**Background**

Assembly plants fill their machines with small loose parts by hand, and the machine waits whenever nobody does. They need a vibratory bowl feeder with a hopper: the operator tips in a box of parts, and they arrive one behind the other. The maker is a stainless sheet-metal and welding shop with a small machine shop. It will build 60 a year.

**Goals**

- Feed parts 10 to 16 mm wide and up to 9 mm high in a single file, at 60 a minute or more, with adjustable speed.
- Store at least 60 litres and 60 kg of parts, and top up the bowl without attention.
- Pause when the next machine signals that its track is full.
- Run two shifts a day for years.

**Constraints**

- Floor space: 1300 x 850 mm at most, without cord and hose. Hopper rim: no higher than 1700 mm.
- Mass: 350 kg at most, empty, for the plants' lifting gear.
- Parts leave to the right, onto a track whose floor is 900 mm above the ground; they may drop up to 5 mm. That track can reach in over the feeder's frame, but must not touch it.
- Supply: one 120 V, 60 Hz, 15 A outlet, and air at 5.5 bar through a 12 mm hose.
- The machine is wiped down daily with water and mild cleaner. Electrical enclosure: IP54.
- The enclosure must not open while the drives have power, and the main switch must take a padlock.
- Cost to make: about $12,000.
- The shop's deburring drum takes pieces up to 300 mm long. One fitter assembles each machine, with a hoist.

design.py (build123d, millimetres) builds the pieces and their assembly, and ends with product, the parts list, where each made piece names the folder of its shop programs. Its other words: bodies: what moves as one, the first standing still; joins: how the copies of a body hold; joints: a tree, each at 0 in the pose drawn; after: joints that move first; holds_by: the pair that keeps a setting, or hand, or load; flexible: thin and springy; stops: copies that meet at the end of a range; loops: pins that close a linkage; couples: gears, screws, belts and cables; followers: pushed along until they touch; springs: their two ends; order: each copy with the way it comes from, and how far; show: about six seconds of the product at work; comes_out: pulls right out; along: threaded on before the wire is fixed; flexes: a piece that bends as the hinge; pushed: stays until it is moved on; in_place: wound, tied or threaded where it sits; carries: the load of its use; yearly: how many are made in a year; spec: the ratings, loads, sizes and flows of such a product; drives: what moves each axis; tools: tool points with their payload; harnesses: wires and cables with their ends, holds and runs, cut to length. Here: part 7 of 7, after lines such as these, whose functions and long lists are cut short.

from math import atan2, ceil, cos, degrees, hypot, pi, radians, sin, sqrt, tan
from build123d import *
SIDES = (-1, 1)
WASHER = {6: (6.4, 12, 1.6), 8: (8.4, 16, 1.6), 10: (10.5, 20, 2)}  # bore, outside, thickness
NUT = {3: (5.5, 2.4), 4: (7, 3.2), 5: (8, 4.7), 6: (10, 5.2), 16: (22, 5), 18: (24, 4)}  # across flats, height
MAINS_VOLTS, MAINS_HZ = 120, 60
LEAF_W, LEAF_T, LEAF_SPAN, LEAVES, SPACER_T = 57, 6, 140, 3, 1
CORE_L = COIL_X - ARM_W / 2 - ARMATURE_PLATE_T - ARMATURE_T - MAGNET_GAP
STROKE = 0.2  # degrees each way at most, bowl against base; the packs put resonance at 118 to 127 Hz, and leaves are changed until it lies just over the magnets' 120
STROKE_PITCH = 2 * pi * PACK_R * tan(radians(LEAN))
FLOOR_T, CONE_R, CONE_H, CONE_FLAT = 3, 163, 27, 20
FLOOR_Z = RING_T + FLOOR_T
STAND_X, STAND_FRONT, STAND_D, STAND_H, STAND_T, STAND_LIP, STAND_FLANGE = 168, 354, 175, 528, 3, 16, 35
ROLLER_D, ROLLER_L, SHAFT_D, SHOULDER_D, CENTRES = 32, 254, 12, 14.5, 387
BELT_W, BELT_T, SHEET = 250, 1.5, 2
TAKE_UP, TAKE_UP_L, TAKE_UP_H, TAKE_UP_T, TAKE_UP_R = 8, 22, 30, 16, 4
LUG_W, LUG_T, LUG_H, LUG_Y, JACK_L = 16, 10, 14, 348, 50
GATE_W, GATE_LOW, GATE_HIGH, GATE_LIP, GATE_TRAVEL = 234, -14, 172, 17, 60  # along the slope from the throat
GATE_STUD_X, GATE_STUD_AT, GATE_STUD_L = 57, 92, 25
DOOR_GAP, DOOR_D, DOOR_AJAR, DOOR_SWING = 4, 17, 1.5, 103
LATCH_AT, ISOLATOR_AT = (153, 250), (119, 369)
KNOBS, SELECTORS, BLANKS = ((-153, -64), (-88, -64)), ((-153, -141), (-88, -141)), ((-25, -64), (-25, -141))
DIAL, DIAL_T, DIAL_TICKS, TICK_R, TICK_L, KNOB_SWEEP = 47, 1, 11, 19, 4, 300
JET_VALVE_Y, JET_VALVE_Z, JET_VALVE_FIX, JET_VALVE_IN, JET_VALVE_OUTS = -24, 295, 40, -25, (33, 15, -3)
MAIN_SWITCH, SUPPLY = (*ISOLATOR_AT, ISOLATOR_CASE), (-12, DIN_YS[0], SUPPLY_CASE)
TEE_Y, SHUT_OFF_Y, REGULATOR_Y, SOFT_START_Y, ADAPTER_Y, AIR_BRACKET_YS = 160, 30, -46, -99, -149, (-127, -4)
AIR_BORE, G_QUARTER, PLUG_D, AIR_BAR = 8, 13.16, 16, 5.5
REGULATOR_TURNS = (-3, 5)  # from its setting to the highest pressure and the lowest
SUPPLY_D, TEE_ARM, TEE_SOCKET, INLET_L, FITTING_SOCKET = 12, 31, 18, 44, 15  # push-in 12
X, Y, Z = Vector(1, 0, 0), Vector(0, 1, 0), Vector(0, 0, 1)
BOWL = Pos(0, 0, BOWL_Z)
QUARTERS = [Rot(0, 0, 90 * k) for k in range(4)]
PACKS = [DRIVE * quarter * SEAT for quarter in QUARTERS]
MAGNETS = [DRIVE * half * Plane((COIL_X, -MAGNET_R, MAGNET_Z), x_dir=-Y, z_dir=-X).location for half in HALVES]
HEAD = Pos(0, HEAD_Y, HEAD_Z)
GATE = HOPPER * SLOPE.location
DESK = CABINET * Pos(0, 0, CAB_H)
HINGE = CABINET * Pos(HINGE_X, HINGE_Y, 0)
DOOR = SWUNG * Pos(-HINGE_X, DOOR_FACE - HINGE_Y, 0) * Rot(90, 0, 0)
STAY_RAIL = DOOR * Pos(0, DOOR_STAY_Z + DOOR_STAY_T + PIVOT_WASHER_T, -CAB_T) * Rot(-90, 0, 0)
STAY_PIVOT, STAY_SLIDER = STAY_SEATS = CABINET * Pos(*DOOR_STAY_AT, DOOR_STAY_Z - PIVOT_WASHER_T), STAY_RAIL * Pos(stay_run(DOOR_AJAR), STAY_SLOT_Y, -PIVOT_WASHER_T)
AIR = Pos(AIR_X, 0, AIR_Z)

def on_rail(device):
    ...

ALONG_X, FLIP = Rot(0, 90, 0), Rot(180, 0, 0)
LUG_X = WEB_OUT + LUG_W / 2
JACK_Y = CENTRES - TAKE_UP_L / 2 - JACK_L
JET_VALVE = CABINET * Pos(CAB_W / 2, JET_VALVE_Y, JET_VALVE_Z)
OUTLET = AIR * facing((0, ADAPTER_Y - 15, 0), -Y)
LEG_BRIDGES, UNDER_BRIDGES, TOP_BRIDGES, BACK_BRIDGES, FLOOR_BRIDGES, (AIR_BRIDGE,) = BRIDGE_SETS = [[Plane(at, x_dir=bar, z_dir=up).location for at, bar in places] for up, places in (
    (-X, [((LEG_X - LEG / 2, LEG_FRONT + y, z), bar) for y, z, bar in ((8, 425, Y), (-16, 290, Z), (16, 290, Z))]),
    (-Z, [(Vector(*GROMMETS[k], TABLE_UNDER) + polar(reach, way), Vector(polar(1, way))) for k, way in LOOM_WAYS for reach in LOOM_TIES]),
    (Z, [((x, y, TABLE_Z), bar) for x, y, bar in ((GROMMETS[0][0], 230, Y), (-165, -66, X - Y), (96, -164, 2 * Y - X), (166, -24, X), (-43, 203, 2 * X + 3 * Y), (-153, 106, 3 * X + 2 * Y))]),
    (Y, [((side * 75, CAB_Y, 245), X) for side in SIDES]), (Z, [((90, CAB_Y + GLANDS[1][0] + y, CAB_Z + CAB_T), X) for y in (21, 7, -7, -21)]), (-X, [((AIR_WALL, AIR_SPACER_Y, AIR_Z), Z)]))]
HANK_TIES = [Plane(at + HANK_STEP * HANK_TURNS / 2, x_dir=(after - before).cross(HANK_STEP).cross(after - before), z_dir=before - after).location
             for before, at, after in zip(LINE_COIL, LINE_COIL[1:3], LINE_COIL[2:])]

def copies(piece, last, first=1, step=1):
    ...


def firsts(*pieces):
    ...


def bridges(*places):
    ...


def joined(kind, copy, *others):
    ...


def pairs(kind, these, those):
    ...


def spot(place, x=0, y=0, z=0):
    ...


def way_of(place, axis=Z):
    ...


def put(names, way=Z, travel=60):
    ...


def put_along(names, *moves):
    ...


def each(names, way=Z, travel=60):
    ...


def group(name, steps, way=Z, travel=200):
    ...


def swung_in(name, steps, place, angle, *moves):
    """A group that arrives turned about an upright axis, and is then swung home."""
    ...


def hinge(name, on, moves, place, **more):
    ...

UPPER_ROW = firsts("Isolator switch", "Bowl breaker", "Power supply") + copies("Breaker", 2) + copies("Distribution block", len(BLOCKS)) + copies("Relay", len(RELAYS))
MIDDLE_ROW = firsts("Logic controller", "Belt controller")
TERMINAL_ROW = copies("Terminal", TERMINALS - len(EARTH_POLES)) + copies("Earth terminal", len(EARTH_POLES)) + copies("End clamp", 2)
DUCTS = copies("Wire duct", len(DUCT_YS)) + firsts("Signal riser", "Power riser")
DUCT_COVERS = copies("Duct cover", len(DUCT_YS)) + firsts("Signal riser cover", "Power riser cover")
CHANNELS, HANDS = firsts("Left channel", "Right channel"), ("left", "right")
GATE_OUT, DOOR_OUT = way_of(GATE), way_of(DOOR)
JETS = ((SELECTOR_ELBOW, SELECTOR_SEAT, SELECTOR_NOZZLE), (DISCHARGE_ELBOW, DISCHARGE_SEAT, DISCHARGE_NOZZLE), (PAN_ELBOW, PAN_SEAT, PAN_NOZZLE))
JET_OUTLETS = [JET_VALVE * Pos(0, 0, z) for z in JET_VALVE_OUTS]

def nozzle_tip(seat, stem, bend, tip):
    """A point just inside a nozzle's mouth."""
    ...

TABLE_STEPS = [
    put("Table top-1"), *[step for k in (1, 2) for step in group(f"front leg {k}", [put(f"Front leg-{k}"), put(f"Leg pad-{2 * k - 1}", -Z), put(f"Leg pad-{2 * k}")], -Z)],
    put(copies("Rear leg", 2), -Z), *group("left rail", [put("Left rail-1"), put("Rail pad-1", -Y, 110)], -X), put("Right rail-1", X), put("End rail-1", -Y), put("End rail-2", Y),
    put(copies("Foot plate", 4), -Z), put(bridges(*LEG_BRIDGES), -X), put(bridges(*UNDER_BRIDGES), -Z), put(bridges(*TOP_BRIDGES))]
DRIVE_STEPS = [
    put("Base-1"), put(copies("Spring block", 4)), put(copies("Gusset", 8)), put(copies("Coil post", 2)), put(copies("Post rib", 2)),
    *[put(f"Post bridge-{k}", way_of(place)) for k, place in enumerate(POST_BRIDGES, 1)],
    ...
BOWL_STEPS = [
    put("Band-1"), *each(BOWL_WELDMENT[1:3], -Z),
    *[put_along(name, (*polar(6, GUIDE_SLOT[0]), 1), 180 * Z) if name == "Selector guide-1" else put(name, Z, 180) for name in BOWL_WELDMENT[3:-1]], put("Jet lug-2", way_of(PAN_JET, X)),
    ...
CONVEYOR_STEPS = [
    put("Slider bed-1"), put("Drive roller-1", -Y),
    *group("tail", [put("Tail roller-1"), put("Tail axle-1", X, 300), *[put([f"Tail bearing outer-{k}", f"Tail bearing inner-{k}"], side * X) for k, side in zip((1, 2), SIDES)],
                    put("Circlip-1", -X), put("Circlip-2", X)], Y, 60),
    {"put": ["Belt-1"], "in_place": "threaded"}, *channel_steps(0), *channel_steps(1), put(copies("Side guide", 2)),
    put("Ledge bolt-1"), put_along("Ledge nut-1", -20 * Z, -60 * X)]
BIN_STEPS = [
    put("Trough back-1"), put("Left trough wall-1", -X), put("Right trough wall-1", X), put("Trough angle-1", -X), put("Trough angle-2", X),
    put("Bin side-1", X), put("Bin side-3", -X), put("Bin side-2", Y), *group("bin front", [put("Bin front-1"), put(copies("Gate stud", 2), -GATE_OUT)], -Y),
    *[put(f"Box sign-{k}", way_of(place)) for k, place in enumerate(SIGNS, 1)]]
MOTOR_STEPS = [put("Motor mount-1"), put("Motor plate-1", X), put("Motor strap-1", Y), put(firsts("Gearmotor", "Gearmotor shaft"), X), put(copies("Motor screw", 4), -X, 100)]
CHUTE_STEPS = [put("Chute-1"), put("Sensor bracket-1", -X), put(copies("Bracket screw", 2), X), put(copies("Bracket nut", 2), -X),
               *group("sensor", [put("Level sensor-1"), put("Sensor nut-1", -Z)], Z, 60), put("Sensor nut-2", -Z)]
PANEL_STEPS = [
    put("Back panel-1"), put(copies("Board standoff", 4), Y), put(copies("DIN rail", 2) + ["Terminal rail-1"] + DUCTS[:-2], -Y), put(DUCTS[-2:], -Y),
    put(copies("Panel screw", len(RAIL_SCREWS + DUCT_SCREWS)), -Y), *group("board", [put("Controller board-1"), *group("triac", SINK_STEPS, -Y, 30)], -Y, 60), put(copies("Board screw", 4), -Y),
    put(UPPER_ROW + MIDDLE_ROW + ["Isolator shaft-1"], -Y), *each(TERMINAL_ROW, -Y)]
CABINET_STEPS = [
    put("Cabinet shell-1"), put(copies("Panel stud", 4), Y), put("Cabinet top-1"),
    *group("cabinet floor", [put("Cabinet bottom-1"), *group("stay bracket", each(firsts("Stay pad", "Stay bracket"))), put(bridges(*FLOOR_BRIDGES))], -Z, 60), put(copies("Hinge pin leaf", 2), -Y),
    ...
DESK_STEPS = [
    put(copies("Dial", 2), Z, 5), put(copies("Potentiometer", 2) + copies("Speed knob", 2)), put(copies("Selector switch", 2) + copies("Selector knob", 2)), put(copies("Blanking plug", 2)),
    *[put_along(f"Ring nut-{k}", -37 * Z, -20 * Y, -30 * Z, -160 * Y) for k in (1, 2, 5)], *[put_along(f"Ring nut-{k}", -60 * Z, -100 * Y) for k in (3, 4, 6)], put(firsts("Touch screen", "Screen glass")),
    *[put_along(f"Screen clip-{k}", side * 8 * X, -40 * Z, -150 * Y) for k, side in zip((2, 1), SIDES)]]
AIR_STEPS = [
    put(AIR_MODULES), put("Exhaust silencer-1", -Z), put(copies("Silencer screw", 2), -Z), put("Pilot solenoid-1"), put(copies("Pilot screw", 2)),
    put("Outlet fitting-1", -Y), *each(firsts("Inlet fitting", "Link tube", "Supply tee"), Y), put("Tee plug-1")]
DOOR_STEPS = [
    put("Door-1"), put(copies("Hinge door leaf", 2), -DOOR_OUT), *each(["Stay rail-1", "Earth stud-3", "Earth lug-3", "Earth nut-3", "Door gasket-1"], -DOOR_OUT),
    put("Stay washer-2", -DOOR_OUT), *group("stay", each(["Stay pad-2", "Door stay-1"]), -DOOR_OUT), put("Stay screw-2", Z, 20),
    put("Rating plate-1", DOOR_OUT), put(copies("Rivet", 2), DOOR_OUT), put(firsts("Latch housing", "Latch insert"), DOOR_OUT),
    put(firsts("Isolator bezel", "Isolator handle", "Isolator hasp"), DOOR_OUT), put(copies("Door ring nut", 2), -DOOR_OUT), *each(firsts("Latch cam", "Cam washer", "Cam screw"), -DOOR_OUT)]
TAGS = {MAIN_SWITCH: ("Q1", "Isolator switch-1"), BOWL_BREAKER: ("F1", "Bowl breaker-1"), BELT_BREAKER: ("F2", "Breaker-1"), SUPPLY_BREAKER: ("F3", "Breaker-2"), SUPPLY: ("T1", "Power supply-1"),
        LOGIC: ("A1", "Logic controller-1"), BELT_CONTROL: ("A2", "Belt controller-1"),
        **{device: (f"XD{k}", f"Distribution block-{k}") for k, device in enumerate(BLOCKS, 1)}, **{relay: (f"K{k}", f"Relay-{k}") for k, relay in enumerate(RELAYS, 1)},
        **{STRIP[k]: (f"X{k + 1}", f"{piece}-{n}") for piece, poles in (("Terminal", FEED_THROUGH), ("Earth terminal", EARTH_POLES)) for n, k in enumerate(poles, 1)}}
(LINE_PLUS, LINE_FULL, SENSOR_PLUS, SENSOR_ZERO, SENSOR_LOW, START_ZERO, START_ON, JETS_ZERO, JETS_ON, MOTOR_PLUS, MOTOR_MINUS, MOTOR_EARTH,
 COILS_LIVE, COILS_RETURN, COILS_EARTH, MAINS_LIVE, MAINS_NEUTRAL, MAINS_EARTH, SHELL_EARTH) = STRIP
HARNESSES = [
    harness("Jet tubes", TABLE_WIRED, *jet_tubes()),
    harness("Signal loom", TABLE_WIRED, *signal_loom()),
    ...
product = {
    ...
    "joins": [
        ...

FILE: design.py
        *joined("press", "Back panel-1", *copies("Board standoff", 4)), *joined("solder", "Controller board-1", "Heat sink-1", "Triac-1"), *pairs("snap", DUCT_COVERS, DUCTS),
        *[[device, rail, "snap"] for row, rail in ((UPPER_ROW, "DIN rail-1"), (MIDDLE_ROW, "DIN rail-2"), (TERMINAL_ROW, "Terminal rail-1")) for device in row],
        *[[cover, TAGS[device][1], "press"] for cover in copies("Terminal cover", 2) for device in (MAINS_LIVE, MAINS_NEUTRAL)], ["Isolator cover-1", "Isolator switch-1", "press"],
        *joined("press", "Supply tee-1", "Link tube-1", "Tee plug-1"), ["Inlet fitting-1", "Link tube-1", "press"],  # gripped by push-in collets
    ],
    "joints": [
        # The base swings back on its rubber feet by a third of the stroke, but counts as frame
        {"name": "vibration", "type": "screw", "on": "frame", "moves": "bowl", "at": spot(BOWL), "axis": list(Z), "pitch": STROKE_PITCH, "range": [-STROKE, STROKE], "flexes": "Leaf spring-1"},
        hinge("belt drive", "frame", "drive roller", HEAD * ALONG_X),
        *[{"name": f"{hand} jack screw", "type": "screw", "on": "frame", "moves": f"{hand} jack screw", "at": spot(HEAD, side * LUG_X, LUG_Y), "axis": list(Y), "pitch": 1,
           "range": [-360 * ceil(JACK_Y + JACK_L - LUG_Y + LUG_T / 2 + NUT[6][1]), 0], "comes_out": True} for hand, side in zip(HANDS, SIDES)],
        # The belt is drawn taut; slots and jack screws leave as much travel again to the rear, for its stretch
        {"name": "take up", "type": "slide", "on": "frame", "moves": "tail axle", "at": spot(HEAD, 0, CENTRES), "axis": list(Y), "range": [-TAKE_UP / 2, 0],
         "after": {f"{hand} jack screw": -180 * TAKE_UP for hand in HANDS}, "holds_by": ["Jack screw-1", "Take up block-1"]},
        hinge("tail roller", "tail axle", "tail roller", HEAD * Pos(0, CENTRES, 0) * ALONG_X),
        *[{"name": f"{hand} wing nut", "type": "screw", "on": "frame", "moves": f"{hand} wing nut", "at": spot(GATE, side * GATE_STUD_X, GATE_STUD_AT), "axis": list(GATE_OUT), "pitch": 1,
           "range": [0, 360 * ceil(GATE_STUD_L - 2 * SHEET - WASHER[6][2])], "comes_out": True} for hand, side in zip(HANDS, SIDES)],
        {"name": "gate", "type": "slide", "on": "frame", "moves": "gate", "at": spot(GATE, 0, GATE_STUD_AT), "axis": list(way_of(GATE, -Y)), "range": [0, GATE_TRAVEL],
         "after": {f"{hand} wing nut": 360 for hand in HANDS}, "holds_by": ["Gate washer-1", "Gate-1"]},
        hinge("door", "frame", "door", HINGE * FLIP, range=[-DOOR_AJAR, DOOR_SWING - DOOR_AJAR], holds_by="hand"),  # it swings freely when open, and the latch holds it shut
        hinge("door stay", "frame", "door stay", STAY_PIVOT),
        # Latch and handle also turn with the door open, but then work nothing
        hinge("latch", "door", "latch", DOOR * Pos(*LATCH_AT), range=[0, 90], after={"door": -DOOR_AJAR}, holds_by=["Latch insert-1", "Latch housing-1"]),
        hinge("isolator handle", "door", "handle", DOOR * Pos(*ISOLATOR_AT), range=[-90, 0], after={"door": -DOOR_AJAR}, holds_by=["Isolator handle-1", "Isolator bezel-1"]),
        hinge("isolator", "frame", "isolator shaft", on_rail(MAIN_SWITCH), range=[-90, 0]),  # off with the grip down; a quarter turn clockwise puts it on
        *[hinge(f"{name} speed", "frame", f"{name} knob", DESK * Pos(*at), range=[-KNOB_SWEEP / 2, KNOB_SWEEP / 2], holds_by=[f"Speed knob-{k}", f"Potentiometer-{k}"])
          for k, name, at in zip((1, 2), ("bowl", "belt"), KNOBS)],
        *[hinge(f"{name} on", "frame", f"{name} selector", DESK * Pos(*at), range=[-90, 0], holds_by=[f"Selector knob-{k}", f"Selector switch-{k}"])
          for k, name, at in zip((1, 2), ("bowl", "belt"), SELECTORS)],
        hinge("air shut off", "frame", "shut off knob", AIR * Pos(0, SHUT_OFF_Y, 0), range=[0, 90], holds_by=["Shut off knob-1", "Shut off valve-1"]),
        hinge("air pressure", "frame", "regulator knob", AIR * Pos(0, REGULATOR_Y, 0), range=[360 * turns for turns in REGULATOR_TURNS], holds_by=["Regulator knob-1", "Filter regulator-1"]),
    ],
    "stops": [
        {"joint": "gate", "at": 0, "between": ["Gate-1", "Gate stud-1"]}, {"joint": "gate", "at": GATE_TRAVEL, "between": ["Gate-1", "Gate stud-1"]},
        {"joint": "take up", "at": -TAKE_UP / 2, "between": ["Tail axle-1", "Left channel-1"]}, {"joint": "take up", "at": 0, "between": ["Tail roller-1", "Belt-1"]},
        {"joint": "door", "at": DOOR_SWING - DOOR_AJAR, "between": ["Stay rail-1", "Stay screw-2"]},
    ],
    "loops": [{"between": ["door", "door stay"], "type": "slot", "at": spot(STAY_SLIDER), "axis": list(Z), "along": list(way_of(STAY_RAIL, X))}],
    "couples": [{"follows": "tail roller", "drive": "belt drive", "between": ["Tail roller-1", "Drive roller-1"], "belt": "Belt-1"}],
    "followers": [{"joint": "isolator", "between": ["Isolator shaft-1", "Isolator handle-1"], "pushed": True}],
    "springs": [{"copy": f"Leaf spring-{n * LEAVES + k + 1}", "from": ["frame", spot(pack, 0, 0, depth)], "to": ["bowl", spot(pack, 0, LEAF_SPAN, depth)]}
                for n, pack in enumerate(PACKS) for k in range(LEAVES) for depth in [LEAF_T / 2 - (k + 1) * (LEAF_T + SPACER_T)]],
    "drives": [
        # With no leakage counted, each magnet pulls 1290 N at the crest and half that on average, at a radius of 128; the springs return the bowl
        {"joint": "vibration", "by": ["Magnet core-1", "Armature-1"], "rated": 165, "peak": 330, "speed": 150, "brake": False},
        {"joint": "belt drive", "by": ["Gearmotor-1", "Gearmotor shaft-1"], "rated": 4.5, "peak": 9, "speed": 46, "brake": False},
    ],
    "tools": [{"on": "Bowl floor-1", "at": spot(BOWL, 0, 0, FLOOR_Z + CONE_H), "payload_kg": 5}],
    "carries": [{"on": ["Bin front-1", *copies("Bin side", 3)], "newtons": 690}],
    # Supplies: mains 120 V 60 Hz 8 A by the cord (AWG14), through the isolator (live and neutral) to three breakers and the neutral block;
    # 24 V 2.5 A from the supply on the upper rail (2 A breaker, AWG18) to two distribution blocks (AWG20), its 0 V earthed; air at 5.5 bar by the supply hose.
    # Magnet coils, 120 V 3.3 A each: 10 A breaker, triac board (AWG14), bowl cable (1.5 mm2), splices in the conduit body, one lead to each coil. The first relay lets the board run.
    # Belt motor, 90 V DC 0.3 A: 2 A breaker, belt controller (AWG18), motor cable (0.75 mm2), terminals in the junction box, motor lead. The second relay lets the controller run.
    # Inputs of the logic controller, 24 V: both selectors, the level sensor by the sensor cable, and the next machine's "track full" contact by the line cable.
    # Its outputs: both relays, and the soft-start and jet valves (2 W each) by their cables. Screened cables join it to the touch screen, and the knobs to the two controllers.
    # Earth: cord, earth terminals and their rail; from there the shell's stud, supply, belt controller, motor and drive base; a strap from the shell to the door.
    # Table, stand and hopper are bonded to the shell through their bolted joints of bare stainless, the bowl to the base through its springs.
    # There is no stop button: the isolator cuts both drives, and its handle lets the door open only when it is off.
    "harnesses": HARNESSES,
    "order": [
        *TABLE_STEPS, put(copies("Grommet", 2)),
        *group("drive", DRIVE_STEPS), put(copies("Foot washer", 4)), put(copies("Foot screw", 4)),
        *[put_along(copy, 40 * Z, 200 * (-X - Y)) for copy in firsts("Drive earth lug", "Drive earth screw", "Conduit cover") + copies("Conduit cover screw", 2)],
        *group("bowl", BOWL_STEPS), *[put(f"{piece}-{k + 1}", way_of(quarter, X), 40) for k, quarter in enumerate(QUARTERS) for piece in ("Toe clamp", "Toe screw")],
        *group("stand", [put("Stand back-1"), put("Stand side-1", -X), put("Stand side-2", X)]), *[put_along(copies("Stand screw", k + 1, k), 40 * Z, -side * 60 * X, STAND_H * Z) for k, side in zip((1, 3), SIDES)],
        *group("conveyor", CONVEYOR_STEPS), *[put_along(copies("Channel bolt", k + 1, k), 18 * Z, side * 60 * X) for k, side in zip((1, 3), SIDES)],
        *[put_along(copies("Channel nut", k + 1, k), -30 * Z, -side * 60 * X, -260 * Y) for k, side in zip((1, 3), SIDES)],
        *group("bin", BIN_STEPS), put(copies("Ledge bolt", 3, 2) + copies("Ledge bolt", 6, 5), Z, 30),
        *[put_along(copies("Ledge nut", k + 1, k), -20 * Z, side * 60 * X) for k, side in zip((2, 5), SIDES)],
        put("Tail cover-1", Y, 100), put(copies("Cover screw", 2), Y),
        put("Gate-1", GATE_OUT, 30), put(copies("Gate washer", 2), GATE_OUT, 30), put(copies("Wing nut", 2), GATE_OUT, 30),
        *group("chute", CHUTE_STEPS, -Y, 30), put(copies("Chute screw", 4), Y, 25), put(copies("Chute washer", 4), -Y, 20), put(copies("Chute nut", 4), -Y),
        put([*copies("Coupling hub", 2), "Coupling disc-1"], X), put("Coupling screw-1", Y, 25),
        *group("gearmotor", MOTOR_STEPS, X), put(copies("Mount bolt", 2), Z, 18), put(copies("Mount nut", 2), -Z, 20), put("Coupling screw-2", Y, 25),
        put("Ledge bolt-4", Z, 30), put_along("Ledge nut-4", -20 * Z, 30 * X, 60 * Y),
        put(firsts("Junction box", "Junction terminals"), X), put(copies("Junction screw", 2), Z, 15),
        put(copies("Cabinet bar", 2), -Y), put(copies("Bar washer", 4), -Y), put(copies("Bar screw", 4), -Y),
        *group("cabinet", CABINET_STEPS, -Y),
        *[put_along([copy for piece in pieces for copy in copies(piece, k + 1, k)], -20 * Y, -up * 50 * Z, -220 * Y)
          for pieces in (("Cabinet washer", "Cabinet washer seal"), ("Cabinet screw",)) for k, up in zip((1, 3), SIDES)],
        put(copies("Panel spacer", 4), -Y), *group("panel", PANEL_STEPS, -Y, 250), put(copies("Panel nut", 4), -Y), *DESK_STEPS, *each(["Earth lug-2", "Earth nut-2"], -X, 20),
        *group("air plate", each(["Air plate-1", *bridges(AIR_BRIDGE)], -X), -X, 60), put(copies("Air plate screw", 2), -X),
        *group("air unit", AIR_STEPS, -X, 100), put(copies("Air bracket screw", 4), -X, 15),
        put("Sensor plug-1"), put(firsts("Line plug", "Mains plug"), X), {"put": ["Cable tie-1", *copies("Hank tie", len(HANK_TIES))], "in_place": "tied"},
        put("Junction lid-1", X), put(copies("Junction lid screw", 4), X), put(DUCT_COVERS[:-2], -Y, 10), put(DUCT_COVERS[-2:], -Y, 10),
        put(copies("Terminal cover", 2) + ["Isolator cover-1"], -Y, 10),
        put("Stay washer-1", Z, 20), *swung_in("door", DOOR_STEPS, HINGE, -80, 22 * Z, -100 * X), put("Stay screw-1", Z, 20),  # this screw and the earth strap go in with the door open
    ],
    "show": [
        {"move": {"door": -DOOR_AJAR}, "seconds": 0.3},
        {"move": {"latch": 90, "left wing nut": 360, "right wing nut": 360}, "seconds": 0.5},
        {"move": {"gate": 35}, "seconds": 0.5},
        {"move": {"isolator handle": -90, "left wing nut": 0, "right wing nut": 0}, "seconds": 0.5},
        {"move": {"bowl on": -90, "belt on": -90, "bowl speed": -90, "belt speed": -60}, "seconds": 0.5},
        *[{"move": {"vibration": STROKE * (-1) ** k, "belt drive": 30 * (k + 1)}, "seconds": 0.2, "steady": True} for k in range(20)],
    ],
    "spec": {"volts": MAINS_VOLTS, "watts": 350, "ip": 54, "size": [None, None, 1517], "grams": 290000,
             "work": [{"drive": "belt drive", "by": "motor", "out": "tail roller", "travel": 360, "newtons": 3200, "rated": 4500}],  # N mm: 250 N of parts, dragged over the bed and from under the heap
             "loads": [{"joint": "belt drive", "newton_metres": 4.5}, {"on": "Slider bed-1", "newtons": 250, "way": list(-Z)},
                       *[{"on": f"Magnet core-{k + 1}", "newtons": 1290, "way": list(way_of(magnet)), "at": spot(magnet, 0, 0, CORE_L)} for k, magnet in enumerate(MAGNETS)], {"in": "Filter bowl-1", "bar": AIR_BAR}],
             "flows": [{"of": "air", "bar": AIR_BAR, "in": spot(AIR, 0, TEE_Y, -10), "out": spot(OUTLET), "open": {"air shut off": 0}, "shut": {"air shut off": 90}, "bore": 6},
                       *[{"of": "air", "bar": AIR_BAR, "in": spot(JET_VALVE, 18, 0, JET_VALVE_IN), "out": spot(outlet, 18), "bore": 3} for outlet in JET_OUTLETS],
                       *[{"of": "air", "bar": 2, "in": spot(elbow, 6, 0, 11), "out": nozzle_tip(place, *shape), "bore": 1.5} for elbow, place, shape in JETS]],
             "mates": [["Sensor bracket-1", "sensor bracket M18"], ["Cabinet top-1", "22 hole", spot(DESK, *BLANKS[0]), list(Z)], ["Supply tee-1", "push-in 12", spot(AIR, 0, TEE_Y, -TEE_ARM), list(-Z)]]},
}
